Paper mills, recyclers and textile warehouses move pressed bales that come without pallets. Forks tear them or need a pallet that nobody wants back. These users need a hydraulic bale clamp that hangs on a small forklift in place of its forks, squeezes a bale from both sides and carries it by friction.

The driver must be able to slip the arms between stacked bales and trim the load sideways without loosening it. The bale must stay held with the truck's valve centred, and also if a hose from the truck bursts. The work is dusty and partly outdoors. A fitter must be able to hang the clamp on a truck without taking the clamp apart.

The truck offers an ISO 2328 class 2 carriage, 407 mm high, with 16 mm lips, 20 degree hook faces and a 16 mm centre notch. It also has two double-acting hydraulic functions, 20 to 25 l/min at up to 160 bar.

The maker builds truck attachments and can cut, bend, machine, grind, weld and coat steel. Outside suppliers offer castings, forgings, heat treatment, plating, plastics and catalogue hydraulics.

| Item | Target or limit |
|---|---|
| Yearly volume | 200 |
| Bale | 600 kg, centre 500 mm ahead of the clamp's front |
| Bale width | 600 to 1,300 mm |
| Grip on each side at 160 bar, any opening | 18 kN or more (friction 0.25, margin 1.5) |
| Reach along the bale | 900 mm or more |
| Closing speed of each arm on 20 l/min | 100 mm/s or more |
| Sideways trim | 70 mm or more each way |
| Carriage face to the clamp's front | 180 mm or less |
| Width, arms closed | 1,150 mm or less |
| Own mass | 370 kg or less |
| Life | 100,000 full grips |

## Design

**What the bale asks of the clamp**

1. I size the strength for 700 kg, since a 600 kg bale may be damp. That is 6.9 kN at 500 mm.
2. The grip governs strength, not the weight. With no friction in the slides, each arm could press with its cylinder's full pull of 23.6 kN. At 500 mm that bends the arm's root with 11.8 kN·m. Every piece from blade to frame is sized for it.

**Keeping the arms parallel over 700 mm of travel**

3. The arms slide; they don't swing. A 1 m arm on a pivot would turn about 20 degrees to move its tip 350 mm, and would hold many bales on an edge.
4. Each arm has two long carriers, and the four carriers run on four separate rails, right and left alternating. If both arms shared rails, each would have half of the 930 mm frame. A carrier that fits at a 600 mm opening reaches 300 mm inward, so at 1,300 mm only 115 mm of it is still on the rail. With its own rails a carrier reaches 730 mm inward, and 417 mm overlaps even at the full 1,556 mm opening.
5. Each carrier is a C, 65 x 55 mm, around a T rail with a 32 x 22 mm head. The grip acts 500 mm ahead of the clamp's front and the cylinder 63 mm behind it, so a carrier's share of the couple is 23.6 kN x 563 mm / 2 = 6.6 kN·m. At the screw holes that gives about 330 MPa, too near the yield of S355, so the carriers are quenched and tempered 42CrMo4.
6. Liners of PTFE-filled fabric laminate, greased, run on the rails with 0.8 mm of play in all. The upper rails bear the arms' weight. The lower rail heads are 4 mm slimmer, so that an error in the welded frame's pitch can't jam the arms.

**Arms that slip between bales**

7. Each blade is 1,020 mm long and 25 mm thick, thinned to 11 mm at the tip. The worst root is the left one, 425 mm high, with the grip about 480 mm ahead of the heel's toe: 23,600 x 480 / (425 x 25² / 6) = 256 MPa in the plain blade; the edge of the lower rib's foot sees 410. Wear steel of 450 HB yields at over 1,000 MPa. Blades of 20 mm would save about 25 kg in all out in front, but they would see 400 MPa where the plain blade now sees 256, and even the heel's weld wouldn't outlast the 100,000 grips.
8. Plate this hard can't be bent to a tight corner, so the blade is welded right through to a 25 mm root plate, with a coved heel across the corner. The root plate's two tongues are screwed to the carriers by eight M12 screws.
9. The blades toe in by 1.5 degrees, 27 mm at the tip, and spring towards parallel under grip. At 18 kN and a 1,100 mm opening I estimate 0.7 degrees of spring in the blade up to its middle and 0.6 in the root plate and carriers. Two ribs on each blade bite into the bale.

**Grip, and keeping it**

10. There is one cylinder for each arm. A single cylinder between the arms would let both drift sideways together.
11. The cylinders have a 50 mm bore and 25 mm rods. Pull is 16 N/mm² x 1,473 mm² = 23.6 kN. The carriers leave 155 mm of height for two barrels. At 60 mm outside they fit; a 63 mm bore in 75 mm tube would leave 5 mm to share among three gaps.
12. Both ends of each cylinder have spherical washers and 1.5 mm of end play, so an arm that tilts in its slides doesn't bend the rod.
13. A pilot-operated check valve for each cylinder traps its rod-side oil. Closing is limited to 160 bar. Opening is limited to 70 bar, which pushes with 13.7 kN against an estimated buckling load of 48 kN.

**Trimming sideways without letting go**

14. Shifting with the arm cylinders would mean unlocking the grip, so the whole frame moves on a fixed support, which a tooth in the carriage's notch locates. Two 30 mm rams, one for each direction, push on a lug at its middle with 707 mm² x 16 = 11.3 kN. Friction on dry pads is estimated at 8.4 kN.
15. The lug's 20 mm web sees 11,300 x 21 / (50 x 20² / 6) = 71 MPa. The ram heads float 5 mm in the lug, so the pads carry the weight and the rams don't.
16. Pads carry the clamp on top, and rollers take the thrust on the lower carriage bar. Two lower hooks stop it lifting off, and only they come off to hang it.

**Making 200 a year**

- Blades, root plates, uprights, beams, ribs and guard: laser cut from stock plate. No die or mould repays itself at this number.
- Rails, carriers, support and hooks: milled from bar, so their sections are open and straight.
- Clamp cylinders' barrels: honed tube, threaded and welded to turned bases. The sideshift barrels are bored from solid bar.
- Rods and rams: turned, ground and hard chromed.
- Pistons and glands: turned from ductile iron bar.
- Liners: milled PTFE-filled fabric laminate.
- Pads: milled PA6.
- Bought: seals, valve cartridges, hoses, fittings, washers, nuts, pins and screws.

**Order of assembly**

1. Weld the frame and press it straight; weld the arms; paint with the slide and joint faces masked.
2. Build the cylinders and pin them into the uprights.
3. Fit the liners to the carriers and slide these on from the ends.
4. Screw on the arms, then fit and pin the rod nuts.
5. Fit the hoses and valve block.
6. Lower the sideshift barrels, on their hooks, over the support and screw the hooks to the frame.
7. Add the roller blocks, lower hooks, guard and supply lines. Bleed, set the pressures and test the grip.

**Check against the brief**

| Target | Verdict |
|---|---|
| 200 a year | met: no piece needs a die or mould |
| 600 kg at 500 mm | strength by hand sums for 700 kg; to be tested |
| Bales 600 to 1,300 mm | met: about 1,455 mm between the lower ribs near the open tips; blades close to 510 mm at the heels |
| Grip 18 kN | **missed**: until the laminate liners are tested I count on no more than PA6 would give, an estimated 18 kN up to about 1,100 mm, 16 kN at 1,500 mm, 13 to 15.6 kN when short of grease |
| Reach 900 mm | met: 1,020 mm |
| 100 mm/s | met: 333,000 mm³/s / 2 / 1,473 mm² = 113 mm/s |
| Trim 70 mm | met: 80 mm each way |
| Depth 180 mm | met: 158 mm |
| Width 1,150 mm | met: 1,012 mm over the cylinder studs |
| Mass 370 kg | met: the pieces add up to about 353 kg, though I had aimed at 290 |
| 100,000 grips | **missed** by hand sum, and to be tested: about 41,000 at the lower rib's foot, 167,000 at the heel's toe on the blade; the carriers' tapped holes, at 330 MPa, are still to be worked out |
| Carriage | met: lower hook gap 1.5 mm, set by shims |
| Hold with valve centred or truck hose burst | to be tested: the check valves trap each cylinder's rod-side oil |
| Dust, partly outdoors | not shown: rods and rams have wipers, but the slides have none; they need them, or a test in dust and wet |
| Arms slip between bales | to be tested: 11 mm at the tip, but 25 + 25 = 50 mm over blade and lower rib |

Weak spots, all still open except the lower carriers' float:

- At 16 kN the margin against a 600 kg bale slipping is 1.36, not 1.5. At 13 kN it is only 1.10, and a bale of 700 kg would slip. Greasing matters. The liners are milled from PTFE-filled fabric laminate, since a plain PTFE facing would creep at the rails' ends, and they must be tested dry at full opening: 18 kN leaves 5.6 / 18 = 0.31 of the grip for friction, where dry PA6 takes 10.6 / 13 = 0.82. So the laminate may have at most 0.31 / 0.82 = 0.38 of PA6's friction. Even with the whole 417 mm overlap as lever, that is a coefficient of 0.31 x 417 / (2 x 563) = 0.11. Rails and liners fall away over 100 mm at their ends, so they bear further in, and both this limit and the grips estimated above come out lower. A dry laminate will hardly keep to it, so the clamp probably needs more pull or a longer overlap on the rails, which the model doesn't have.
- The hoses between valve block and barrels lie on the held side, so the check valves don't cover them, and if one bursts the bale falls. The brief asks for cover only against a burst hose from the truck, but the check valves should move to the barrels' rod ports, unless the buyer, who is still to be asked, takes the hoses as they are. These are rated for 400 bar against 160, or 250 at the valves' thermal relief, and must be looked over at every greasing.
- The lower carriers float 2 mm more each way in height.
- The blades reach only 25 mm below the carriage, so they can't touch the floor if the carriage stops higher than that. The buyer must give its lowest height.
- The cartridge cavities must be checked against the data sheet of the valves bought, and the truck needs 1/2 inch sockets.
- The heel's toes and the ribs' root ends need regular inspection for cracks. A broken arm drops the bale. A weld's life falls with the cube of its stress, and even class 112 gives the heel's toe on the blade only 2,000,000 x (112 / 256)³, about 167,000 grips at full pull; blades of 20 mm, at 400 MPa, would get 44,000. At the lower rib's foot, 40 mm deep, blade and foot together have a section modulus of 28,800 mm³, so 23,600 x 500 / 28,800 = 410 MPa, which gives about 41,000. The foot must be reshaped for less stress before release.

I won't release the clamp before the liners have passed their dry test, since their grip keeps a bale from falling.

design.py (build123d, millimetres) builds the pieces and their assembly, and ends with product, the parts list, where each made piece names the folder of its shop programs. Its other words: bodies: what moves as one, the first standing still; joins: how the copies of a body hold; joints: a tree, each at 0 in the pose drawn; holds_by: the pair that keeps a setting, or hand, or load; flexible: thin and springy; stops: copies that meet at the end of a range; order: each copy with the way it comes from, and how far; show: about six seconds of the product at work; stands: false if it is held, hung or bolted down; mounted: what a wall, door or bench holds; part_of: the larger machine; carries: the load of its use; yearly: how many are made in a year; spec: the ratings, loads, sizes and flows of such a product. Part 1 of 2:

FILE: design.py
"""Hydraulic bale clamp with sideshift, 700 kg at 500 mm, for an ISO 2328 class 2 fork carriage."""
from math import pi, radians, tan

from build123d import *


# Frame: four fixed T rails on two beams, welded in a fixture that holds the heads, then pressed straight within 0.5.
# y = 0 is the front of the arms' root plates.
FRAME_W, MID_Z = 930, 265
RAIL_PITCH, RAIL_SPAN = 95, 315  # between neighbours, and between the two rails of one arm
RAIL_ZS = [MID_Z + (a * RAIL_SPAN + b * RAIL_PITCH) / 2 for a in (1, -1) for b in (1, -1)]
HEAD_H, HEAD_T, WEB_T, RAIL_D = 32, 22, 14, 45  # milled from flat bar, not a rolled profile
RAIL_FLOAT = 2  # the upper rails bear the arms' weight; the lower ones are slimmer by this each way, which takes up the weldment's error in pitch
RUNOUT_L, RAIL_RUNOUT, LINER_RUNOUT = 100, 0.7, 0.5  # rails and liners fall away at their ends, so that a bowed carrier bears on no edge
BEAM_H, BEAM_T, BEAM_HOLE = 125, 15, 17.5
BEAM_ZS = [MID_Z + a * RAIL_SPAN / 2 for a in (1, -1)]
BEAM_GAP, WELD_GAP = RAIL_SPAN - BEAM_H, 0.5
UPRIGHT_X, UPRIGHT_T = 430, 25
UPRIGHT_FRONT, UPRIGHT_BACK, UPRIGHT_H, UPRIGHT_EYE_R = 90, 145, 300, 28

# Carriers: C sections that slide on the rails. Lengths along them count from the blade's gripping face.
ROOT_T, SPACER_T = 25, 6
CARRIER_H, CARRIER_D, CARRIER_R, CARRIER_REACH = 65, 55, 3, 730
CARRIER_WALL, CARRIER_MOUTH = 12, 17  # the T slot is milled in flat bar, not rolled
SLOT_H, SLOT_D = CARRIER_H - 2 * CARRIER_WALL, CARRIER_D - 2 * CARRIER_WALL
CARRIER_Y = ROOT_T + SPACER_T
RAIL_Y = CARRIER_Y + (CARRIER_D - HEAD_T) / 2
BEAM_Y = RAIL_Y + RAIL_D
BEAM_BACK = BEAM_Y + BEAM_T
NIPPLE_AT, KEEPER_OFF = 540, 90  # a grease nipple between the two screws that pin the liners' stops
KEEPER_BORE, NIPPLE_BORE, FITTING_SINK = 15, 20, 4.5  # heads and nipple lie below the face that bales are pushed against
LINER_GAP, LINER_MOUTH, KEEPER_HOLE = 20, 16, 8.5
LONG_LINER, SHORT_LINER = dict(length=545, loaded=-1), dict(length=180, loaded=1)  # the grip loads one's front and the other's lips
STOP_W, STOP_H, STOP_T, STOP_GROOVE = 19.6, 40, 3, (20, 3.1)
SEAT_PLAY, SLIDE_PLAY = 0.2, 0.6

# Arms
OPENING = 1100  # at the heels
TOE_IN = 1.5  # degrees: each tip stands 27 mm in, and the grip springs the blades parallel
TOE = tan(radians(TOE_IN))
CLOSED = 510  # at the heels; the tips close to about 460 and open to 1500
BLADE_L, BLADE_H, BLADE_T, TIP_R = 1020, 320, 25, 50
TAPER_L, TIP_T = 160, 11
SLOPE_FOOT, SLOPE_R = 320, 80  # the top edge rises from here at 45 degrees
WINDOW_ENDS = [(525, 25), (860, 52)]  # distance from the root, radius
EAR_H, EAR_R, EAR_BACK = 64, 20, 86  # the rod's lug is cut in one with the blade
ROOT_W, TONGUE_L, TONGUE_ROOT, TONGUE_TIP, TONGUE_R = 100, 205, 100, 66, 10
ARM_SCREWS = [(-along, up) for along in (50, 184) for up in (-14, 14)]
ARM_SCREW_D, ARM_HOLE, ARM_BORE, ARM_SINK = 12, 13.5, 20, 12.5  # ISO 4762 M12, tightened to 110 Nm on faces that are masked from the paint
SPACER_REACH, SPACER_H = 222, 57
ROOT_BEVEL = 11  # from both faces at 45 degrees: the root plate is welded right through to the blade, and ground flush behind
HEEL_W, HEEL_T, HEEL_R, HEEL_COVE = 25, 10, 25, 2.5  # a coved gusset across that weld; the vees at its edges are welded full, and the toes ground. This plate can't be bent so tight
LOW_RIB_W, RIB_FOOT, RIB_FOOT_R = 25, 40, 50  # the lower rib's foot sweeps out past the heel, since the corner is welded and not bent
LOW_RIB = dict(w=LOW_RIB_W, h=20, start=RIB_FOOT * TOE, end=985, z=10)  # it butts on the root plate
TOP_RIB = dict(w=12, h=12, start=60, end=1010, z=250)
RIB_RUNOUT, RIB_NOSE = 120, 2  # the upper rib runs out toward the heel; each rib's weld goes round its nose and is ground smooth
RIB_BEVEL = 8  # from above and below at 45 degrees: the lower rib is welded right through to the root plate, its root gouged, and the toes and the foot's edge are ground
RIB_CLIP = 6  # the lower rib's corner clears the root plate's weld
HOLD_D, HOLDS = 7, [(-along, rib["z"]) for along in (640, 820) for rib in (LOW_RIB, TOP_RIB)]  # these holes bolt the blade down while its tip is milled; the ribs cover them
ARM_RAILS = {1: RAIL_ZS[0::2], -1: RAIL_ZS[1::2]}  # 1 is the right arm, -1 the left
ROOT_H = {side: zs[0] + TONGUE_ROOT / 2 for side, zs in ARM_RAILS.items()}

# Cylinders: 50 bore, 25 rod, 23.6 kN of pull at 160 bar, about 18 kN of grip on greased liners. Both ends float on spherical washers.
CYL_Y, CYL_OFF = 63, 42
BARREL_D, ROD_D, BARREL_L = 60, 25, 620
BORE = 50  # honed tube
ROD_PLAY, BORE_PLAY = 0.1, 0.3
BASE_L, SPIGOT_L, BASE_RECESS, WELD_PREP = 30, 5, (25, 2), 3
BASE_STUD_D, BASE_STUD, BASE_THREAD = 24, 76, 41  # M24
STUD_D, STUD_PITCH, ROD_STUD, STUD_THREAD = 20, 1.5, 75, 30  # M20x1.5
STUD_PLAY, END_PLAY = 2, 1.5
SWIVELS = {STUD_D: (36, 11.7), BASE_STUD_D: (44, 15.2)}  # DIN 6319 C and D together: outside and height
CASTLES = {STUD_D: (16, 22, 28, 4), BASE_STUD_D: (19, 27, 35, 5)}  # DIN 935: height under the slots, whole height, crown, and the pin that locks the end play
PISTON_L, PISTON_STUD_D, PISTON_THREAD, PISTON_TAP, PISTON_DRILL = 40, 16, 27, 30, 33  # M16
PISTON_RECESS = (16.5, 5)  # it clears the thread's run-out, so that the piston tightens on the rod's shoulder
PISTON_SEAL_AT, WEAR_ATS, WEAR_ROOT, WEAR_W = 23, (5, 35), 46.9, 4  # ISO 10766 grooves for two guide rings
LOCK_D, LOCK_L, LOCK_AT = 6, 12, 13  # a set screw locks the piston
LEAD_D, LEAD_L = 3, 4  # rods and rams enter their seals on a 20 degree cone
MOUTH_D, MOUTH_PITCH, MOUTH_L, MOUTH_LEAD = 54, 1.5, 19, 3  # M54x1.5
GLAND_D, GLAND_HEAD, GLAND_THREAD, GLAND_LAND, GLAND_L, NOSE_D = 59, 8, 16, 34, 52, 42
GLAND_PINS, PISTON_PINS, SPANNER_HOLE = 23, 16, (5, 5)  # for a pin spanner
RELIEF_D, RELIEF_W, CHAMFER = 51.5, 3, 1.5
SEAL_DEPTH, SEAL_W, SEAL_AT, SQUEEZE = 3, 5, 14, 0.6
WIPER_DEPTH, WIPER_W, WIPER_AT, WIPER_MOUTH = 3, 4.15, 3.5, 2.5  # ISO 6195 type C, open for the lip
ORING_ROOT, ORING_W, ORING_AT, BACKUP_T = 45.3, 5.5, 28, 1.3
TOMMY_D, TOMMY_AT = 6, 10  # a cross hole holds the rod while the piston is tightened; the gland goes on from the other end
PORT_AT, PORT_HOLE = 46, 10  # from the barrel's mouth
PORT_RELIEF_D, PORT_RELIEF_W, PORT_RAMP = 52, 12, 2.5  # the piston's seal passes the port without touching its edge
BOSS_D, BOSS_FOOT, BOSS_SPIGOT, BOSS_BORE, OIL_WAY = 22, 16, 3, 6, 7
G14, G14_PITCH, G14_CORE, G14_TAP, G14_DRILL = 13.16, 1.337, 11.8, 14, 17  # ISO 228 G1/4 ports
MOUTH_X = -UPRIGHT_X + BASE_L + BARREL_L
STROKE = BARREL_L - SPIGOT_L - GLAND_L - PISTON_L
EAR_X = (CYL_Y - ROOT_T / 2) * TOE
SHOULDER_X = EAR_X - SWIVELS[STUD_D][1]
ROD_L = CLOSED / 2 + SHOULDER_X + UPRIGHT_X - BASE_L - SPIGOT_L - PISTON_L
NUT_AT = {STUD_D: 2 * SWIVELS[STUD_D][1] + BLADE_T + END_PLAY, BASE_STUD_D: SWIVELS[BASE_STUD_D][1] + UPRIGHT_T + END_PLAY}  # from each stud's shoulder
PIN_AT = {d: NUT_AT[d] + solid + pin / 2 + 0.5 for d, (solid, _, _, pin) in CASTLES.items()}

# Mounting: ISO 2328 class 2 carriage, 407 high with 16 x 13 lips at 20 degrees
CARRIAGE_Y, CARRIAGE_TOP, CARRIAGE_H = 158, 432, 407
LIP_T, LIP_H, LIP_ANGLE, HOOK_GAP = 16, 13, 20, 1.5
LIP_SLOPE = LIP_H * tan(radians(LIP_ANGLE))
SUPPORT_L, SUPPORT_W, SUPPORT_H, SUPPORT_LEG, SUPPORT_CROWN = 880, 50, 40, 15, 16
TOOTH_D, TOOTH_L, PRESS = 14, 28, 0.03  # the centre tooth enters the carriage's 16 mm notch
HOOK_X, HOOK_SCREW = 285, 45
HOOK_L, HOOK_TAP, HOOK_DRILL = 125, 24, 32
HOOK_W, HOOK_CROWN, HOOK_LIP, HOOK_LEG = 104, 14, 25, 66
PAD_T, PAD_H, PAD_KEEPER, PAD_KEEPER_Z = 5, 25, 30, -15
PAD_EAR, PAD_EAR_H = 10, 5  # an ear at each end of the hook takes the pad's drag
BLOCK_T, BLOCK_H = 47, 100  # the roller blocks stay on the frame
LOW_HOOK_D, LOW_HOOK_FOOT, SHIM_T = 85.5, 18.5, 2  # the hooks go on from below once the clamp hangs; shims of 0 to 4 set their gap
LOW_SCREW_D, LOW_SCREW_L, LOW_SINK = 12, 40, 26.9  # ISO 10642 M12
ROLLER_D, ROLLER_W, ROLLER_Z, ROLLER_POCKET = 40, 25, 75, (54, 26, 6.5)
AXLE_D, AXLE_L, BUSH_D = 16, 80, 18  # the axle's hole goes through, for a drift
SUPPORT_Y = CARRIAGE_Y - SUPPORT_LEG + SUPPORT_W / 2
SUPPORT_TOP = CARRIAGE_TOP + SUPPORT_CROWN
PAD_W, PAD_L = SUPPORT_W + 2 * PAD_T + 1, HOOK_L + 2 * PAD_EAR
HOOK_Z = SUPPORT_TOP + PAD_T
LOW_HOOK_Z = CARRIAGE_TOP - CARRIAGE_H - HOOK_GAP - LOW_HOOK_FOOT
BLOCK_Z = LOW_HOOK_Z + LOW_HOOK_FOOT + SHIM_T
ROLLER_Y = CARRIAGE_Y - ROLLER_D / 2

# Sideshift: two plungers, each in its own blind barrel on an upper hook, push on the support's lug with 11.3 kN at 160 bar
SHIFT_MOUTH, SHIFT_BARREL_L, SHIFT_END_R, RAM_D = 133, 274, 10, 30
SHIFT, RAM_L, SHIFT_BORE = 80, 260, 35
RAM_LAND, RAM_CROWN, RAM_HEAD, RAM_NECK = 10, 2, 7.5, (14, 9)  # a crowned head, which pushes in the middle, on a neck
LUG_W, LUG_TOP, LUG_WEB, LUG_SLOT, LUG_FORK, LUG_R = 50, 10, 20, 8, 6, 1  # a web with rounded roots that the heads push on, and a fork behind each
LUG_T, RAM_FLOAT = LUG_WEB + 2 * (LUG_SLOT + LUG_FORK), PAD_T  # each head floats by a pad's whole thickness, so the barrels needn't be in line and no weight reaches them
LUG_NOTCH, SLOT_FLOOR = RAM_NECK[0] + 2 * RAM_FLOAT, -RAM_D / 2 - RAM_FLOAT - LUG_R
SHIFT_FLOOR, SHIFT_STEP = LUG_WEB / 2 + RAM_L + SHIFT - SHIFT_MOUTH, GLAND_L + 8  # oil passes between the gland's nose and the step
RAM_Z = HOOK_Z + HOOK_CROWN + BARREL_D / 2

# Guard: it covers the front of the rams, and swings up on one screw for service
GUARD_L, GUARD_H, GUARD_T, GUARD_LIFT = 760, 72, 8, 13.5
GUARD_CORNER, TAB_W, TAB_H, TAB_NOTCH = 28, 56, 26, 26
GUARD_END, GUARD_HOLE, GUARD_TAIL = 30, 10.5, 75  # lifted, its tail stops on the end of the left hook
PIVOT_X, PIVOT_FLAT, PIVOT_TAP, PIVOT_DRILL, WASHER_T = -375, (30, 1), 19, 25, 2
SPRING_T = 2.5  # a DIN 6796 washer, pressed flat, keeps the pivot's friction at about 45 Nm against the guard's 12
GUARD_Y = SUPPORT_Y - BARREL_D / 2 + PIVOT_FLAT[1] - WASHER_T - GUARD_T

# Valve block: a pilot check locks each cylinder's rod side, and a relief limits each direction
VALVE_MID, VALVE_L, VALVE_T, VALVE_Z = -8, 228, 35, (225, 300)
VALVE_X = (VALVE_MID - VALVE_L / 2, VALVE_MID + VALVE_L / 2)
(OPEN_X, CLOSE_X), CHECK_XS, RELIEF_XS = ((VALVE_MID - off, VALVE_MID + off) for off in (16, 52, 84))
GALLERY_D, GALLERY_OFF = 8.5, 6  # the opening gallery lies behind the middle and the closing one in front, so that their drillings pass
OPEN_Z, CLOSE_Z = VALVE_Z[1] - 21, VALVE_Z[1] - 41
PLATE_W, PLATE_T, PLATE_Y, VALVE_SCREW_Z, VALVE_HOLE = 40, 8, CYL_Y + BARREL_D / 2 + 3, 238, 9
CAVITY_THREAD, CAVITY_PITCH, CAVITY_MOUTH, CAVITY_LEAD = (20, 14.5), 1.5, 21.8, 15  # after ISO 7789 size 20: M20x1.5, an O-ring cone, 15 degree lead-ins
CAVITY_STEPS = [(18.5, 26), (17, 46), (15, 58)]  # diameter and depth; each seal passes the galleries in a wider step than its own
SEAL_LANDS = [(29.5, 36), (50.5, 57)]

# Lines: 10 mm tube and standpipe hoses in ISO 8434-1 10L cutting-ring fittings. The cylinders float, so only hoses lead to them.
PIPE_D, PIPE_WALL, PIPE_R = 10, 1.5, 30
HOSE_D, HOSE_BORE, HOSE_R, CRIMP = 14, 6.4, 52, 1.6
SOCKET_L, STUD_FLOOR, STUD_SHANK, FITTING_AF, NUT_AF = 15, 11, 12, 19, 19
EYE_D, EYE_W, EYE_FLOOR = 24, 18, 18
FERRULE_D, FERRULE_L, STANDPIPE_L = 17, 34, 22
LINE_Y = PLATE_Y + PLATE_T + VALVE_T / 2
RISERS = [(OPEN_X, LINE_Y), (CLOSE_X, LINE_Y - GALLERY_OFF)]
BOSS_TOP = LINE_Y - EYE_W / 2 - CYL_Y
BOSS_H = BOSS_TOP - BARREL_D / 2
NECK_RISES, NECK_ANGLE, NECK_TAIL, NECK_TURN = (375, 349), 125, 25, 60  # the two goosenecks above the frame
GUIDE_W, GUIDE_T, GUIDE_H, GUIDE_FOOT, GUIDE_HOLE = 55, 25, 50, 12.5, 10.5  # it steadies the goosenecks at the upper beam

UP, DOWN = ((Align.CENTER, Align.CENTER, a) for a in (Align.MIN, Align.MAX))
FRONT_EDGE, LOWER_EDGE, UPPER_EDGE = (Align.MIN, Align.CENTER), (Align.CENTER, Align.MIN), (Align.CENTER, Align.MAX)


def corners(sketch, *points):
    """The corners of a sketch that lie nearest the points."""
    return [sketch.vertices().sort_by_distance((*p, 0))[0] for p in points]


def turned(outline):
    """A half section of (diameter, z) corners, revolved about z."""
    with BuildPart() as body:
        with BuildSketch(Plane.XZ):
            Polygon(*[(d / 2, z) for d, z in outline], align=None)
        revolve(axis=Axis.Z)
    return body.part


def ring(inside, outside, z0, z1):
    return turned([(inside, z0), (outside, z0), (outside, z1), (inside, z1)])


def hexagon(flats, z0, z1):
    with BuildPart() as body:
        with BuildSketch(Plane.XY.offset(z0)):
            RegularPolygon(flats / 2, 6, major_radius=False)
        extrude(amount=z1 - z0)
    return body.part


def drilling(at, way, d, depth, point=140):
    """What a drill takes out: the full diameter to depth, and its point."""
    return Plane(at, z_dir=way).location * turned([(0, 0), (d, 0), (d, depth), (0, depth + d / 2 / tan(radians(point / 2)))])


def runout(end, way, face, inward, deep):
    """The thin wedge that comes off the face at y, from the end at x along way."""
    with BuildPart() as wedge:
        with BuildSketch():
            Polygon((end, face), (end + way * RUNOUT_L, face), (end, face + inward * deep), align=None)
        extrude(amount=CARRIER_H / 2, both=True)
    return wedge.part


def stepped(at, way, d, core, reach, depth):
    """A blind hole, drilled at the core size to depth, then tapped or reamed to d as far as reach."""
    return drilling(at, way, core, depth) + drilling(at, way, d, reach, 180)


def cross_hole(d, z):
    return drilling((0, BARREL_D / 2, z), (0, -1, 0), d, BARREL_D)


# ---- Frame

def make_rail(slim=0):
    with BuildPart() as rail:
        with BuildSketch(Plane.YZ):
            Rectangle(HEAD_T, HEAD_H - 2 * slim, align=FRONT_EDGE)
            Rectangle(RAIL_D, WEB_T - 2 * slim, align=FRONT_EDGE)
        extrude(amount=FRAME_W / 2, both=True)
        add([runout(s * FRAME_W / 2, -s, 0, 1, RAIL_RUNOUT) for s in (1, -1)], mode=Mode.SUBTRACT)
    return rail.part


def make_beam():
    with BuildPart() as beam:
        with BuildSketch(Plane.XZ):
            RectangleRounded(FRAME_W, BEAM_H, 5)
            with GridLocations(2 * HOOK_X, 0, 2, 1), GridLocations(2 * HOOK_SCREW, 0, 2, 1):
                Circle(BEAM_HOLE / 2, mode=Mode.SUBTRACT)
            with Locations((VALVE_MID, 0)):  # for the pipe guide; the lower beam leaves it empty
                Circle(VALVE_HOLE / 2, mode=Mode.SUBTRACT)
        extrude(amount=-BEAM_T)
    return beam.part


def make_upright():
    with BuildPart() as upright:
        with BuildSketch(Plane.YZ) as outline:
            with Locations((BEAM_BACK, 0)):
                Rectangle(UPRIGHT_BACK - BEAM_BACK, UPRIGHT_H, align=FRONT_EDGE)
            chamfer(outline.vertices().group_by(Axis.X)[-1], 25)
            with Locations((UPRIGHT_FRONT, 0)):
                Rectangle(BEAM_BACK - UPRIGHT_FRONT, BEAM_GAP - 2 * WELD_GAP, align=FRONT_EDGE)
            with Locations((CYL_Y, CYL_OFF)):
                Rectangle(UPRIGHT_FRONT - CYL_Y, 2 * UPRIGHT_EYE_R, align=FRONT_EDGE)
                Circle(UPRIGHT_EYE_R)
                Circle((BASE_STUD_D + STUD_PLAY) / 2, mode=Mode.SUBTRACT)
            fillet(corners(outline, *[(UPRIGHT_FRONT, CYL_OFF + s * UPRIGHT_EYE_R) for s in (1, -1)]), 6)
        extrude(amount=-UPRIGHT_T)
    return upright.part


def make_valve_plate():
    with BuildPart() as plate:
        with BuildSketch(Plane.XZ):
            Rectangle(PLATE_W, BEAM_GAP)
            with Locations((0, VALVE_SCREW_Z - MID_Z)):
                Circle(8 / 2, mode=Mode.SUBTRACT)
        extrude(amount=-PLATE_T)
    return plate.part


# ---- Arms

def make_carrier():
    with BuildPart() as carrier:
        with BuildSketch(Plane.YZ.offset(BLADE_T)):
            RectangleRounded(CARRIER_D, CARRIER_H, CARRIER_R, align=FRONT_EDGE)
            with Locations((CARRIER_WALL, 0)):
                Rectangle(SLOT_D, SLOT_H, align=FRONT_EDGE, mode=Mode.SUBTRACT)
                Rectangle(CARRIER_D, CARRIER_MOUTH, align=FRONT_EDGE, mode=Mode.SUBTRACT)
        extrude(amount=-CARRIER_REACH - BLADE_T)
        with Locations(Plane.XZ):
            with Locations(*ARM_SCREWS):
                Hole(ARM_SCREW_D / 2, CARRIER_WALL)
            with Locations((-NIPPLE_AT, 0)):
                CounterBoreHole(8 / 2, NIPPLE_BORE / 2, FITTING_SINK, CARRIER_WALL)
                with GridLocations(2 * KEEPER_OFF, 0, 2, 1):
                    CounterBoreHole(8 / 2, KEEPER_BORE / 2, FITTING_SINK, CARRIER_WALL)
    return carrier.part


def make_liner(length, loaded):
    half = (SLOT_D - SEAT_PLAY) / 2
    with BuildPart() as liner:
        with BuildSketch(Plane.YZ.offset(LINER_GAP / 2)):
            Rectangle(SLOT_D - SEAT_PLAY, SLOT_H - SEAT_PLAY)
            Rectangle(HEAD_T + SLIDE_PLAY, HEAD_H + SLIDE_PLAY, mode=Mode.SUBTRACT)
            Rectangle(SLOT_D, LINER_MOUTH, align=FRONT_EDGE, mode=Mode.SUBTRACT)
        extrude(amount=length)
        with Locations((KEEPER_OFF, -half, 0)):
            Box(*STOP_GROOVE, SLOT_H, align=(Align.CENTER, Align.MIN, Align.CENTER), mode=Mode.SUBTRACT)
        add(runout(LINER_GAP / 2 + length, -1, loaded * half, -loaded, LINER_RUNOUT), mode=Mode.SUBTRACT)
    return liner.part


def make_liner_stop():  # it lies in the liner's groove and spreads the drag from the screw's tip
    with BuildPart() as stop:
        with BuildSketch(Plane.XZ):
            RectangleRounded(STOP_W, STOP_H, 2)
            Circle(KEEPER_HOLE / 2, mode=Mode.SUBTRACT)
        extrude(amount=-STOP_T)
    return stop.part


def make_spacer():
    with BuildPart() as spacer:
        with BuildSketch(Plane.XZ):
            with Locations((-SPACER_REACH, 0)):
                RectangleRounded(SPACER_REACH + BLADE_T, SPACER_H, 5, align=FRONT_EDGE)
            with Locations(*ARM_SCREWS):
                Circle(ARM_HOLE / 2, mode=Mode.SUBTRACT)
        extrude(amount=-SPACER_T)
    return spacer.part

def blade_outline(side):
    top, eye = ROOT_H[side], MID_Z + side * CYL_OFF
    tip = [(-BLADE_L, 0), (-BLADE_L, BLADE_H)]
    slope = [(-SLOPE_FOOT, BLADE_H), (top - BLADE_H - SLOPE_FOOT, top)]
    ear = [(ROOT_T, eye + EAR_H / 2), (EAR_BACK, eye + EAR_H / 2), (EAR_BACK, eye - EAR_H / 2), (ROOT_T, eye - EAR_H / 2)]
    with BuildSketch() as window:
        for along, r in WINDOW_ENDS:
            with Locations((-along, BLADE_H / 2)):
                Circle(r)
        (near, r0), (far, r1) = WINDOW_ENDS
        lean = (r1 - r0) / (far - near)
        Polygon(*[(r * lean - along, BLADE_H / 2 + s * r * (1 - lean**2) ** 0.5) for along, r, s in ((near, r0, 1), (far, r1, 1), (far, r1, -1), (near, r0, -1))], align=None)
    with BuildSketch() as outline:
        Polygon(*reversed([*tip, *slope, (ROOT_T, top), *ear, (ROOT_T, 0)]), align=None)
        for points, r in ((tip, TIP_R), (slope, SLOPE_R), (ear[1:3], EAR_R), (ear[::3], 5)):
            fillet(corners(outline, *points), r)
        add(window, mode=Mode.SUBTRACT)
        with Locations((CYL_Y, eye)):
            Circle((STUD_D + STUD_PLAY) / 2, mode=Mode.SUBTRACT)
        with Locations(*HOLDS):
            Circle(HOLD_D / 2, mode=Mode.SUBTRACT)
    return outline.sketch

def make_blade(side):
    with BuildPart() as blade:
        with BuildSketch(Plane.YZ):
            add(blade_outline(side))
        extrude(amount=side * BLADE_T)
        with BuildSketch():  # the tip is thinned from outside, to enter between two bales
            Polygon((side * TIP_T, -BLADE_L), (side * BLADE_T, -BLADE_L), (side * BLADE_T, TAPER_L - BLADE_L), align=None)
        extrude(amount=BLADE_H, dir=(0, 0, 1), mode=Mode.SUBTRACT)
    return blade.part


def root_holes(side):
    return [(side * x, z + up) for z in ARM_RAILS[side] for x, up in ARM_SCREWS]


def root_blank(side):
    with BuildPart() as plate:
        with BuildSketch(Plane.XZ) as outline:
            with Locations((-side * ROOT_W / 2, 0)):
                Rectangle(ROOT_W, ROOT_H[side], align=LOWER_EDGE)
            for z in ARM_RAILS[side]:
                edge = [(-side * ROOT_W, side * TONGUE_ROOT / 2), (-side * TONGUE_L, side * TONGUE_TIP / 2)]
                tongue = [(x, z + up) for x, up in edge] + [(x, z - up) for x, up in reversed(edge)]
                Polygon(*tongue, align=None)
                fillet(corners(outline, *[p for p in tongue if 2 * TONGUE_R < p[1] < ROOT_H[side]]), TONGUE_R)
        extrude(amount=ROOT_T, dir=(0, 1, 0))
    return plate.part


def make_root_plate(side):
    with BuildPart() as plate:
        add(root_blank(side))
        chamfer(plate.edges().filter_by(Axis.Z).filter_by_position(Axis.X, -1, 1), ROOT_BEVEL)
        with Locations(Plane.XZ), Locations(*root_holes(side)):
            CounterBoreHole(ARM_HOLE / 2, ARM_BORE / 2, ARM_SINK, ROOT_T)
    return plate.part


def make_heel(side):
    with BuildPart() as heel:
        with BuildSketch():
            Rectangle(HEEL_W, HEEL_T, align=UPPER_EDGE)
            with Locations((0, HEEL_COVE - HEEL_T - HEEL_R)):
                Circle(HEEL_R, mode=Mode.SUBTRACT)
        extrude(amount=ROOT_H[side] - LOW_RIB["h"])
    return heel.part


def rib_blank(w, h, start, end, z):  # cut from plate, with a 45 degree lead; x = 0 lies on the blade
    butts = start < RIB_CLIP
    foot = [(0, -start - RIB_CLIP), (-RIB_CLIP, -start), (-RIB_FOOT, -start), (-RIB_FOOT, -start - RIB_NOSE), (-w, w - RIB_FOOT - start - RIB_NOSE)]
    nose = [(0, -start), (-RIB_NOSE, -start), (-w, -start - RIB_RUNOUT)]
    with BuildPart() as rib:
        with BuildSketch() as outline:
            Polygon(*(foot if butts else nose), (-w, w - end), (0, -end), align=None)
            if butts:
                fillet(corners(outline, foot[-1]), RIB_FOOT_R)
        extrude(amount=h / 2, both=True)
    return rib.part


def make_lower_rib():
    end, top = -LOW_RIB["start"], LOW_RIB["h"] / 2
    with BuildPart() as rib:
        add(rib_blank(**LOW_RIB))
        with BuildSketch(Plane.YZ):
            Polygon((end, top), (end - RIB_BEVEL, top), (end, top - RIB_BEVEL), align=None)
            mirror(about=Plane.XZ)
        extrude(amount=-RIB_FOOT, mode=Mode.SUBTRACT)
    return rib.part


def make_upper_rib():
    return rib_blank(**TOP_RIB)


# ---- Cylinders. Each piece's axis is z; ports point to +y.

MOUTH = [(MOUTH_D + 1, 0), (MOUTH_D, -0.5), (MOUTH_D, -MOUTH_L), (MOUTH_D - MOUTH_PITCH, -MOUTH_L), (BORE, -MOUTH_L - MOUTH_LEAD)]
PORT_RELIEF = [(d, way * (PORT_RELIEF_W / 2 + ramp) - PORT_AT) for d, way, ramp in ((BORE, 1, PORT_RAMP), (PORT_RELIEF_D, 1, 0), (PORT_RELIEF_D, -1, 0), (BORE, -1, PORT_RAMP))]


def make_barrel():
    with BuildPart() as barrel:
        add(turned([(BARREL_D, 0), *MOUTH, *PORT_RELIEF, (BORE, -BARREL_L), (BARREL_D, -BARREL_L)]))
        add(drilling((0, 0, -PORT_AT), (0, 1, 0), PORT_HOLE, BARREL_D), mode=Mode.SUBTRACT)
    return barrel.part


BASE_STUD_SIDE = [(BASE_STUD_D - 4, -BASE_STUD), (BASE_STUD_D, 2 - BASE_STUD), (BASE_STUD_D, 0), (BARREL_D - 2 * CHAMFER, 0), (BARREL_D, CHAMFER)]
BASE_SPIGOT_SIDE = [(BORE - 2, BASE_L + SPIGOT_L), (BORE - BORE_PLAY, BASE_L + SPIGOT_L - 1), (BORE - BORE_PLAY, BASE_L), (BARREL_D - 2 * WELD_PREP, BASE_L), (BARREL_D, BASE_L - WELD_PREP)]


def make_base():
    top = BASE_L + SPIGOT_L
    with BuildPart() as base:
        add(turned([(0, -BASE_STUD), *BASE_STUD_SIDE, *reversed(BASE_SPIGOT_SIDE), (0, top)]))
        add(drilling((0, 0, top), (0, 0, -1), *BASE_RECESS, 180), mode=Mode.SUBTRACT)
        add(drilling((0, 0, top), (0, 0, -1), OIL_WAY, top - BASE_L / 2), mode=Mode.SUBTRACT)
        add(drilling((0, BARREL_D / 2, BASE_L / 2), (0, -1, 0), PORT_HOLE, (BARREL_D + OIL_WAY) / 2), mode=Mode.SUBTRACT)
        add(cross_hole(CASTLES[BASE_STUD_D][3], -PIN_AT[BASE_STUD_D]), mode=Mode.SUBTRACT)
    return base.part


BOSS_SIDE = [(PORT_HOLE - 0.2, -BOSS_SPIGOT), (PORT_HOLE - 0.2, 0), (BOSS_FOOT, 0), (BOSS_D, WELD_PREP), (BOSS_D, BOSS_H)]


def make_boss():
    with BuildPart() as boss:
        add(turned([(BOSS_BORE, -BOSS_SPIGOT), *BOSS_SIDE, (BOSS_BORE, BOSS_H)]))
        add(stepped((0, 0, BOSS_H), (0, 0, -1), G14, G14_CORE, G14_TAP, G14_DRILL), mode=Mode.SUBTRACT)
    return boss.part


ROD_SIDE = ROD_D - ROD_PLAY
ARM_END = [(STUD_D - 2 * CHAMFER, ROD_STUD), (STUD_D, ROD_STUD - CHAMFER), (STUD_D, 0), (ROD_SIDE - 1, 0), (ROD_SIDE, -0.5)]
PISTON_END = [(d, -ROD_L - z) for d, z in ((PISTON_STUD_D - 2 * CHAMFER, PISTON_THREAD), (PISTON_STUD_D, PISTON_THREAD - CHAMFER), (PISTON_STUD_D, 0), (ROD_SIDE - LEAD_D, 0), (ROD_SIDE, -LEAD_L))]


def make_rod():
    with BuildPart() as rod:
        add(turned([(0, ROD_STUD), *ARM_END, *reversed(PISTON_END), (0, -ROD_L - PISTON_THREAD)]))
        add([cross_hole(TOMMY_D, -TOMMY_AT), cross_hole(CASTLES[STUD_D][3], PIN_AT[STUD_D])], mode=Mode.SUBTRACT)
    return rod.part


PISTON_GROOVES = [(BORE - 2 * SEAL_DEPTH, -PISTON_SEAL_AT, SEAL_W), *[(WEAR_ROOT, -at, WEAR_W) for at in WEAR_ATS]]  # floor, middle, width


def make_piston():
    with BuildPart() as piston:
        Cylinder((BORE - BORE_PLAY) / 2, PISTON_L, align=DOWN)
        chamfer(piston.edges().filter_by(GeomType.CIRCLE), 1)
        for floor, middle, width in PISTON_GROOVES:
            add(ring(floor, BORE, middle - width / 2, middle + width / 2), mode=Mode.SUBTRACT)
        add(stepped((0, 0, 0), (0, 0, -1), PISTON_STUD_D, PISTON_STUD_D - 2, PISTON_TAP, PISTON_DRILL), mode=Mode.SUBTRACT)
        add(drilling((0, 0, 0), (0, 0, -1), *PISTON_RECESS, 180), mode=Mode.SUBTRACT)
        add(drilling((0, 0, -LOCK_AT), (0, 1, 0), LOCK_D, BORE), mode=Mode.SUBTRACT)
        for x in (PISTON_PINS, -PISTON_PINS):
            add(drilling((x, 0, -PISTON_L), (0, 0, 1), *SPANNER_HOLE), mode=Mode.SUBTRACT)
    return piston.part


GLAND_SIDE = [(NOSE_D - 2, -GLAND_L), (NOSE_D, 1 - GLAND_L), (NOSE_D, -GLAND_LAND), (BORE - 2, -GLAND_LAND), (BORE - BORE_PLAY, 1 - GLAND_LAND), (BORE - BORE_PLAY, -GLAND_THREAD),
              (MOUTH_D, CHAMFER - GLAND_THREAD), (MOUTH_D, 0), (GLAND_D, 0), (GLAND_D, GLAND_HEAD)]


def make_gland(d):
    with BuildPart() as gland:
        add(turned([(d, -GLAND_L), *GLAND_SIDE, (d + WIPER_MOUTH, GLAND_HEAD), (d + WIPER_MOUTH, WIPER_AT), (d, WIPER_AT)]))
        for inside, outside, middle, width in ((RELIEF_D, GLAND_D, -RELIEF_W / 2, RELIEF_W), (ORING_ROOT, GLAND_D, -ORING_AT, ORING_W),
                                               (d, d + 2 * SEAL_DEPTH, -SEAL_AT, SEAL_W), (d, d + 2 * WIPER_DEPTH, WIPER_AT, WIPER_W)):
            add(ring(inside, outside, middle - width / 2, middle + width / 2), mode=Mode.SUBTRACT)
        for x in (GLAND_PINS, -GLAND_PINS):
            add(drilling((x, 0, GLAND_HEAD), (0, 0, -1), *SPANNER_HOLE), mode=Mode.SUBTRACT)
    return gland.part


def make_seal(root, lip, width):
    """A compact seal at its free size, from the groove's floor to its lip."""
    shoulder = root + 0.6 * (lip - root)
    return turned([(root, -width / 2), (shoulder, -width / 2), (lip, -width / 6), (lip, width / 6), (shoulder, width / 2), (root, width / 2)])


def make_rod_seal(d):
    return make_seal(d + 2 * SEAL_DEPTH, d - 2 * SQUEEZE, SEAL_W - 1)


def make_wiper(d):  # its lip stands out of the gland
    root, half, tip = d + 2 * WIPER_DEPTH, WIPER_W / 2 - 0.3, GLAND_HEAD - WIPER_AT + 0.5
    return turned([(d + 1, -half), (root, -half), (root, half), (d + WIPER_MOUTH - 0.3, half), (d + 1, tip), (d - SQUEEZE, tip), (d - SQUEEZE, tip - 1), (d + 1, 0)])


def make_split_ring(inside, width):  # a guide or back-up ring, sprung open to go into its groove
    return ring(inside, BORE - 0.04, -width / 2, width / 2) - Pos(0, -BORE / 2, 0) * Box(0.5, 10, 2 * width)


# ---- Sideshift and mounting

def make_shift_barrel(pivot):
    with BuildPart() as barrel:
        add(turned([(BARREL_D, 0), *MOUTH, (BORE, -SHIFT_STEP), (SHIFT_BORE, -SHIFT_STEP), (SHIFT_BORE, -SHIFT_FLOOR), (0, -SHIFT_FLOOR), (0, -SHIFT_BARREL_L), (BARREL_D, -SHIFT_BARREL_L)]))
        fillet(barrel.edges().sort_by(Axis.Z)[0], SHIFT_END_R)
        add(drilling((0, 0, -PORT_AT), (0, 1, 0), PORT_HOLE, BARREL_D), mode=Mode.SUBTRACT)
        if pivot:
            seat = (0, PIVOT_FLAT[1] - BARREL_D / 2, SHIFT_MOUTH + PIVOT_X)
            with Locations(Plane(seat, x_dir=(1, 0, 0), z_dir=(0, -1, 0))):
                Box(BARREL_D, *PIVOT_FLAT, align=UP, mode=Mode.SUBTRACT)
            add(stepped(seat, (0, 1, 0), 10, 8.5, PIVOT_TAP, PIVOT_DRILL), mode=Mode.SUBTRACT)
    return barrel.part


RAM_SIDE = RAM_D - ROD_PLAY
RAM_FRONT = [(RAM_LAND, 0), (RAM_SIDE, RAM_CROWN)]


def make_ram():
    with BuildPart() as ram:
        add(turned([(0, 0), *RAM_FRONT, (RAM_SIDE, RAM_L - LEAD_L), (RAM_SIDE - LEAD_D, RAM_L), (0, RAM_L)]))
        add(ring(RAM_NECK[0], RAM_D, RAM_HEAD, RAM_HEAD + RAM_NECK[1]), mode=Mode.SUBTRACT)
    return ram.part


def make_support():  # its origin is the top front edge of the carriage
    back, foot = SUPPORT_W - SUPPORT_LEG, SUPPORT_CROWN - SUPPORT_H
    with BuildPart() as support:
        with BuildSketch(Plane.YZ):
            Polygon((-SUPPORT_LEG, foot), (0, foot), (0, 0), (LIP_T, 0), (LIP_T + LIP_SLOPE, -LIP_H), (back, -LIP_H), (back, SUPPORT_CROWN), (-SUPPORT_LEG, SUPPORT_CROWN), align=None)
        extrude(amount=SUPPORT_L / 2, both=True)
        add(drilling((0, LIP_T / 2, 0), (0, 0, 1), TOOTH_D - PRESS, SUPPORT_H), mode=Mode.SUBTRACT)
    return support.part


def make_ram_lug():  # its origin lies on the rams' axis
    with BuildPart() as lug:
        with Locations((0, 0, LUG_TOP)):
            Box(LUG_T, LUG_W, RAM_Z + LUG_TOP - SUPPORT_TOP, align=DOWN)
        with Locations((0, 0, SLOT_FLOOR)), GridLocations(LUG_WEB + LUG_SLOT, 0, 2, 1):
            Box(LUG_SLOT, LUG_W, LUG_W, align=UP, mode=Mode.SUBTRACT)
        fillet(lug.edges().filter_by(Axis.Y).group_by(Axis.Z)[1], LUG_R)
        with Locations((0, 0, -LUG_NOTCH / 2)), GridLocations(LUG_T - LUG_FORK, 0, 2, 1):
            Box(LUG_FORK, LUG_NOTCH, LUG_W, align=UP, mode=Mode.SUBTRACT)
    return lug.part


def make_upper_hook():  # its origin lies on top of the pad
    front = BEAM_BACK - SUPPORT_Y
    with BuildPart() as hook:
        with BuildSketch(Plane.YZ):
            Polygon((front, -HOOK_LEG), (-PAD_W / 2, -HOOK_LEG), (-PAD_W / 2, 0), (PAD_W / 2, 0), (PAD_W / 2, -HOOK_LIP), (front + HOOK_W, -HOOK_LIP), (front + HOOK_W, HOOK_CROWN), (front, HOOK_CROWN), align=None)
        extrude(amount=HOOK_L / 2, both=True)
        for s in (1, -1):
            add(drilling((s * HOOK_SCREW, front, BEAM_ZS[0] - HOOK_Z), (0, 1, 0), 16, -front - PAD_W / 2, 180), mode=Mode.SUBTRACT)
            add(drilling((s * PAD_KEEPER, 0, PAD_KEEPER_Z), (0, 1, 0), 8, HOOK_W), mode=Mode.SUBTRACT)
    return hook.part


def make_pad():
    with BuildPart() as pad:
        with Locations((0, 0, PAD_EAR_H)):
            Box(PAD_L, PAD_W - SEAT_PLAY, PAD_H + PAD_EAR_H, align=DOWN)
        Box(HOOK_L + SLIDE_PLAY, PAD_W, PAD_EAR_H, align=UP, mode=Mode.SUBTRACT)
        with Locations((0, 0, -PAD_T)):
            Box(PAD_L, SUPPORT_W + SLIDE_PLAY, PAD_H, align=DOWN, mode=Mode.SUBTRACT)
        for s in (1, -1):
            add(drilling((s * PAD_KEEPER, 0, PAD_KEEPER_Z), (0, 1, 0), KEEPER_HOLE, PAD_W), mode=Mode.SUBTRACT)
    return pad.part


LOW_LIP_Y = CARRIAGE_Y + LIP_T + HOOK_GAP - BEAM_BACK
LOW_SCREWS = [(s * HOOK_SCREW, BLOCK_T / 2) for s in (1, -1)]


def make_lower_hook():
    foot, lip = LOW_HOOK_FOOT, LOW_HOOK_FOOT + LIP_H
    with BuildPart() as hook:
        with BuildSketch(Plane.YZ):
            Polygon((0, 0), (LOW_HOOK_D, 0), (LOW_HOOK_D, lip), (LOW_LIP_Y + LIP_SLOPE, lip), (LOW_LIP_Y, foot), (0, foot), align=None)
        extrude(amount=HOOK_L / 2, both=True)
        with Locations(*[Pos(*at) * Rot(180, 0, 0) for at in LOW_SCREWS]):
            CounterSinkHole(ARM_HOLE / 2, LOW_SINK / 2, foot, 90)
    return hook.part


def make_shim():
    with BuildPart() as shim:
        with BuildSketch():
            RectangleRounded(HOOK_L, BLOCK_T, 2, align=LOWER_EDGE)
            with Locations(*LOW_SCREWS):
                Circle(ARM_HOLE / 2, mode=Mode.SUBTRACT)
        extrude(amount=SHIM_T)
    return shim.part


def make_roller_block():
    with BuildPart() as block:
        Box(HOOK_L, BLOCK_T, BLOCK_H, align=(Align.CENTER, Align.MIN, Align.MIN))
        with BuildSketch(Plane.XZ):
            with Locations((0, ROLLER_Z - BLOCK_Z)):
                RectangleRounded(*ROLLER_POCKET)
        extrude(amount=-BLOCK_T, mode=Mode.SUBTRACT)
        add(drilling((0, ROLLER_Y - BEAM_BACK, 0), (0, 0, 1), AXLE_D - PRESS, BLOCK_H), mode=Mode.SUBTRACT)
        for x, y in LOW_SCREWS:
            add(stepped((x, 0, BEAM_ZS[1] - BLOCK_Z), (0, 1, 0), 16, 14, HOOK_TAP, HOOK_DRILL), mode=Mode.SUBTRACT)
            add(stepped((x, y, 0), (0, 0, 1), LOW_SCREW_D, 10.2, HOOK_TAP, HOOK_DRILL), mode=Mode.SUBTRACT)
    return block.part


def make_roller():
    with BuildPart() as roller:
        Cylinder(ROLLER_D / 2, ROLLER_W)
        chamfer(roller.edges().filter_by(GeomType.CIRCLE), 1)
        Hole(BUSH_D / 2)
    return roller.part

def make_guard():  # its origin is the pivot
    with BuildPart() as guard:
        with BuildSketch(Plane.XZ) as outline:
            with Locations((GUARD_L / 2 - GUARD_END, -BARREL_D / 2)):
                Rectangle(GUARD_L, GUARD_H, align=LOWER_EDGE)
                chamfer(outline.vertices().group_by(Axis.Y)[0], GUARD_CORNER)
                fillet(outline.vertices().group_by(Axis.Y)[-1], 5)
                with Locations((0, GUARD_H)):
                    Rectangle(TAB_W, TAB_H, align=LOWER_EDGE)
                    with Locations((0, TAB_H)):
                        SlotOverall(2 * TAB_H - 10, TAB_NOTCH, rotation=90, mode=Mode.SUBTRACT)
            fillet(outline.vertices().group_by(Axis.Y)[-1], 5)
            Rectangle(-PIVOT_X - HOOK_X - HOOK_L / 2, GUARD_TAIL, rotation=-GUARD_LIFT, align=(Align.MIN, Align.MAX))
            Circle(GUARD_HOLE / 2, mode=Mode.SUBTRACT)
        extrude(amount=-GUARD_T)
    return guard.part


# ---- Valve and lines

def lead_ins(steps):
    """The cones of a cavity, as wide diameter, narrow diameter, and the depths at which each lies."""
    pairs = [((CAVITY_MOUTH, 0), CAVITY_THREAD), *zip(steps, steps[1:])]
    return [(wide, narrow, at, at + (wide - narrow) / 2 / tan(radians(CAVITY_LEAD))) for (wide, at), (narrow, _) in pairs]

def make_valve_block():
    (left, right), (bottom, top), up, down = VALVE_X, VALVE_Z, (0, 0, 1), (0, 0, -1)
    ports = [*[((x, y, z), (way, 0, 0), GALLERY_D, VALVE_L / 2) for y, z in ((GALLERY_OFF, OPEN_Z), (-GALLERY_OFF, CLOSE_Z)) for x, way in ((left, 1), (right, -1))],  # both galleries, from both ends
             ((OPEN_X, 0, top), down, G14_CORE, top - OPEN_Z + 2), ((CLOSE_X, -GALLERY_OFF, top), down, GALLERY_D, top - CLOSE_Z),  # supplies
             ((OPEN_X, GALLERY_OFF, bottom), up, GALLERY_D, OPEN_Z - bottom),  # to the lower piston side; the upper one is fed from the left end
             *[((x, 0, bottom), up, G14_CORE, G14_DRILL) for x in CHECK_XS]]  # to each rod side, from its own check valve
    with BuildPart() as block:
        with Locations((VALVE_MID, 0, bottom)):
            Box(VALVE_L, VALVE_T, top - bottom, align=UP)
        for at, way, d, depth in ports:
            add(stepped(at, way, G14, G14_CORE, G14_TAP, G14_DRILL) + drilling(at, way, d, depth), mode=Mode.SUBTRACT)
        for xs, steps in ((CHECK_XS, CAVITY_STEPS), (RELIEF_XS, CAVITY_STEPS[:2])):
            with Locations(*[(x, 0, top) for x in xs]):
                for d, depth in (CAVITY_THREAD, *steps):
                    Hole(d / 2, depth)
                for wide, narrow, start, end in lead_ins(steps):
                    add(turned([(0, -start), (wide, -start), (narrow, -end), (0, -end)]), mode=Mode.SUBTRACT)
        with Locations(Plane.XZ), Locations(*[(x, VALVE_SCREW_Z) for x in RELIEF_XS]):
            Hole(VALVE_HOLE / 2, VALVE_T)
    return block.part


def pipe_path(run, angle, tail):
    """Up along z, then bent toward +x."""
    with BuildLine(Plane.XZ) as path:
        Line((0, 0), (0, run))
        bend = JernArc((0, run), (0, 1), PIPE_R, -angle)
        Line(bend @ 1, bend @ 1 + (bend % 1) * tail)
    return path.wire()


def make_pipe(path):
    with BuildPart() as pipe:
        with BuildSketch():
            Circle(PIPE_D / 2)
            Circle(PIPE_D / 2 - PIPE_WALL, mode=Mode.SUBTRACT)
        sweep(path=path)
    return pipe.part


NECK_BENDS = [(rise, NECK_ANGLE, NECK_TAIL) for rise in NECK_RISES]


def make_pipe_guide():  # its origin is the screw, on the beam's back
    with BuildPart() as guide:
        with BuildSketch(Plane.XY.offset(-GUIDE_FOOT)):
            Rectangle(GUIDE_W, GUIDE_T, align=LOWER_EDGE)
            with Locations(*[(x - VALVE_MID, y - BEAM_BACK) for x, y in RISERS]):
                Circle(GUIDE_HOLE / 2, mode=Mode.SUBTRACT)
        extrude(amount=GUIDE_H)
        with Locations(Plane.XZ):
            Hole(8 / 2, GUIDE_T)
    return guide.part


# ---- Bought parts. The poppets and springs inside the valves and couplings are left out

def make_cap_screw(d, length):  # ISO 4762
    with BuildPart() as screw:
        Cylinder(d / 2, length, align=DOWN)
        Cylinder(13 / 2 if d == 8 else 0.75 * d, d, align=UP)
        chamfer(screw.edges().sort_by(Axis.Z)[-1], d / 10)
        add(hexagon({8: 6, 12: 10, 16: 14}[d], 0.45 * d, d), mode=Mode.SUBTRACT)
    return screw.part


def make_button_screw(d, length):  # ISO 7380
    return turned([(0, -length), (d, -length), (d, 0), (1.75 * d, 0), (1.75 * d, 0.1 * d), (1.4 * d, 0.35 * d), (0.8 * d, 0.55 * d), (0, 0.55 * d)]) - hexagon({8: 5, 10: 6}[d], 0.2 * d, d)


def make_countersunk_screw():  # ISO 10642
    return turned([(0, -LOW_SCREW_L), (LOW_SCREW_D, -LOW_SCREW_L), (LOW_SCREW_D, (LOW_SCREW_D - LOW_SINK) / 2), (LOW_SINK, 0), (0, 0)]) - hexagon(8, -5, 0)


def make_set_screw():  # ISO 4026
    return Cylinder(LOCK_D / 2, LOCK_L, align=DOWN) - hexagon(3, -3.5, 0)


def make_castle_nut(d):  # DIN 935
    solid, height, crown, pin = CASTLES[d]
    with BuildPart() as nut:
        add([hexagon(1.5 * d, 0, solid), ring(d, crown, solid, height)])
        Hole(d / 2)
        with Locations((0, 0, solid)), PolarLocations(0, 3, angular_range=180):
            Box(pin + 0.5, 2 * d, height, align=UP, mode=Mode.SUBTRACT)
    return nut.part


def make_spring_pin(stud):  # ISO 8752, as it sits in the stud's cross hole
    *_, length, d = CASTLES[stud]
    return Rot(90, 0, 0) * ring(0.6 * d, d + PRESS, -length / 2, length / 2)


def make_swivel(d, tilt=0):  # a spherical washer in its conical seat, drawn as one
    outside, height = SWIVELS[d]
    washer = turned([(d + 1, 0.45 * height), (d + 5, 0.45 * height), (outside, 0.8 * height), (outside, height), (d + 1, height)])
    return washer + Rot(tilt, 0, 0) * ring(d + 3, outside, 0, 0.62 * height)


def make_dowel(d, length):  # ISO 2338
    return turned([(0, 0), (0.8 * d, 0), (d, d / 10), (d, length - d / 10), (0.8 * d, length), (0, length)])


def make_nipple():  # DIN 3405 A, M8: the flush kind
    return hexagon(9, 0, 3) + Cylinder(8 / 2, 6, align=DOWN) - turned([(0, -6), (2, -6), (2, 1.5), (6, 3), (0, 3)])


def socket(depth):
    """The nut end of a 10L fitting, with the tube's seat at z = 0."""
    return hexagon(NUT_AF, 1, SOCKET_L) + ring(OIL_WAY, 16, -depth, 1) - Cylinder(PIPE_D / 2, SOCKET_L, align=UP)


def make_stud_coupling():
    body = hexagon(FITTING_AF, 0, 7) + Cylinder(G14 / 2, STUD_SHANK, align=DOWN) - Cylinder(OIL_WAY / 2, 40)
    return body + Pos(0, 0, STUD_FLOOR) * socket(STUD_FLOOR - 7)


def make_union():
    return socket(4) + Pos(0, 0, -8) * Rot(180, 0, 0) * socket(4)


def make_plug():  # DIN 908 G1/4
    return Cylinder(18 / 2, 3, align=UP) + Cylinder(G14 / 2, STUD_SHANK, align=DOWN) - hexagon(6, -4, 3)


def make_banjo_eye():  # its neck points along +x
    neck = Pos(EYE_FLOOR, 0, EYE_W / 2) * Rot(0, 90, 0) * Rot(0, 0, 90)
    body = Cylinder(EYE_D / 2, EYE_W, align=UP) + neck * socket(10)
    return body - Cylinder(G14 / 2 + 0.05, 40) - ring(G14, 18, 2.5, EYE_W - 2.5) - neck * Cylinder(OIL_WAY / 2, 20)


def make_banjo_bolt(orifice):
    body = hexagon(FITTING_AF, EYE_W, EYE_W + 5) + turned([(OIL_WAY, -STUD_SHANK), (G14, -STUD_SHANK), (G14, EYE_W), (0, EYE_W), (0, EYE_W - 2), (OIL_WAY, EYE_W - 2)])
    return body - Pos(0, 0, EYE_W / 2) * Rot(0, 90, 0) * Cylinder(orifice / 2, 20)


def make_throttle_bolt():  # with its adjusting screw and lock nut
    return make_banjo_bolt(4) + hexagon(10, EYE_W + 5, EYE_W + 8) + Pos(0, 0, EYE_W + 8) * Cylinder(3, 6, align=UP) - hexagon(3, EYE_W + 11, EYE_W + 14)


def make_quick_coupling():  # ISO 7241 A plug, 1/2 inch
    return Rot(180, 0, 0) * socket(4) + (hexagon(27, 4, 16) - Cylinder(OIL_WAY / 2, 40)) + turned([(OIL_WAY, 16), (24, 16), (24, 22), (20.5, 24), (20.5, 48), (OIL_WAY, 48)])


def cartridge_side(lands):
    """From the head down: the thread, then a neck and a seal for each land."""
    side = [(CAVITY_THREAD[0], 0), (CAVITY_THREAD[0], -12), (10, -12)]
    for (d, _), (start, end) in zip(CAVITY_STEPS[1:], lands):
        side += [(10, -start), (d - 0.04, -start), (d - 0.04, -end), (10, -end)]
    return side


def make_check_cartridge():
    waist, nose = CLOSE_Z - VALVE_Z[1], -SEAL_LANDS[1][1]
    body = turned([(0, 0), *cartridge_side(SEAL_LANDS), (6, nose), (6, waist + 4), (0, waist + 4)])
    return body + hexagon(24, 0, 18) - cross_hole(5, waist)


def make_relief_cartridge():
    nose = -SEAL_LANDS[0][1]
    body = turned([(0, 42), (10, 42), (10, 0), *cartridge_side(SEAL_LANDS[:1]), (6, nose), (6, nose + 5), (0, nose + 5)])
    return body + hexagon(24, 0, 22) + hexagon(17, 22, 28)


def make_hose_end():  # a standpipe with its nipple and crimped ferrule
    floor, mouth = STANDPIPE_L + 4, STANDPIPE_L + FERRULE_L
    return turned([(5, 0), (PIPE_D, 0), (PIPE_D, STANDPIPE_L), (FERRULE_D, STANDPIPE_L + 2), (FERRULE_D, mouth), (HOSE_D - CRIMP, mouth), (HOSE_D - CRIMP, floor),
                   (HOSE_BORE, floor), (HOSE_BORE, mouth), (5, mouth)])


def make_hose(start, points, end, radius=None):
    """start and end are the seats of two fittings, z pointing out of them. With a radius, the points are corners."""
    (a, b), (c, d) = ([Plane(seat).offset(STANDPIPE_L + z) for z in (4, FERRULE_L + 2)] for seat in (start, end))
    with BuildPart() as hose:
        with BuildLine():
            if radius:
                FilletPolyline(a.origin, *points, c.origin, radius=radius)
            else:
                Line(a.origin, b.origin)
                Spline(b.origin, *points, d.origin, tangents=(b.z_dir, -d.z_dir))
                Line(d.origin, c.origin)
        with BuildSketch(a):
            Circle(HOSE_D / 2)
            Circle(HOSE_BORE / 2, mode=Mode.SUBTRACT)
        sweep()
    return hose.part


# ---- Places

ARM_X = OPENING / 2
TO_RIGHT, TO_LEFT, TO_FRONT, TO_BACK = Rot(0, 90, 0), Rot(0, -90, 0), Rot(90, 0, 0), Rot(-90, 0, 0)
BOTH = [Location(), Pos(0, 0, 2 * MID_Z) * Rot(0, 180, 0)]  # the left arm's drive is the right one's, turned about the middle
CARRIERS = [turn * Pos(ARM_X, CARRIER_Y, z) for turn in BOTH for z in ARM_RAILS[1]]
CORNERS = {s: Pos(s * (ARM_X - TOE * ROOT_T / 2), 0, 0) for s in (1, -1)}
BLADES = {s: corner * Rot(0, 0, -s * TOE_IN) for s, corner in CORNERS.items()}
HEELS = {s: corner * Rot(0, 0, -s * (45 + TOE_IN / 2)) * Pos(0, -HEEL_W / 2 / tan(radians(45 - TOE_IN / 2)), LOW_RIB["h"]) for s, corner in CORNERS.items()}
SLOTS = [c * Pos(-NIPPLE_AT, CARRIER_WALL + SLOT_D / 2, 0) for c in CARRIERS]
CYLINDERS = [turn * Pos(0, CYL_Y, MID_Z + CYL_OFF) * TO_RIGHT for turn in BOTH]
SHIFTERS = [Pos(SHIFT_MOUTH, SUPPORT_Y, RAM_Z) * TO_LEFT, Pos(-SHIFT_MOUTH, SUPPORT_Y, RAM_Z) * TO_RIGHT]
MOUTHS = [c * Pos(0, 0, MOUTH_X) for c in CYLINDERS]
GLANDS = MOUTHS + SHIFTERS
BASES = [c * Pos(0, 0, -UPRIGHT_X) for c in CYLINDERS]
RODS = [c * Pos(0, 0, ARM_X + SHOULDER_X) for c in CYLINDERS]
PISTONS = [r * Pos(0, 0, -ROD_L) for r in RODS]
BASE_STUDS = [b * Rot(180, 0, 0) for b in BASES]
ROD_SEATS = [c * Pos(0, 0, ARM_X + EAR_X) * face for c in CYLINDERS for face in (Rot(180, 0, 0), Pos(0, 0, BLADE_T))]
HOOK_XS = (HOOK_X, -HOOK_X)
UPPER_HOOKS = [Pos(x, SUPPORT_Y, HOOK_Z) for x in HOOK_XS]
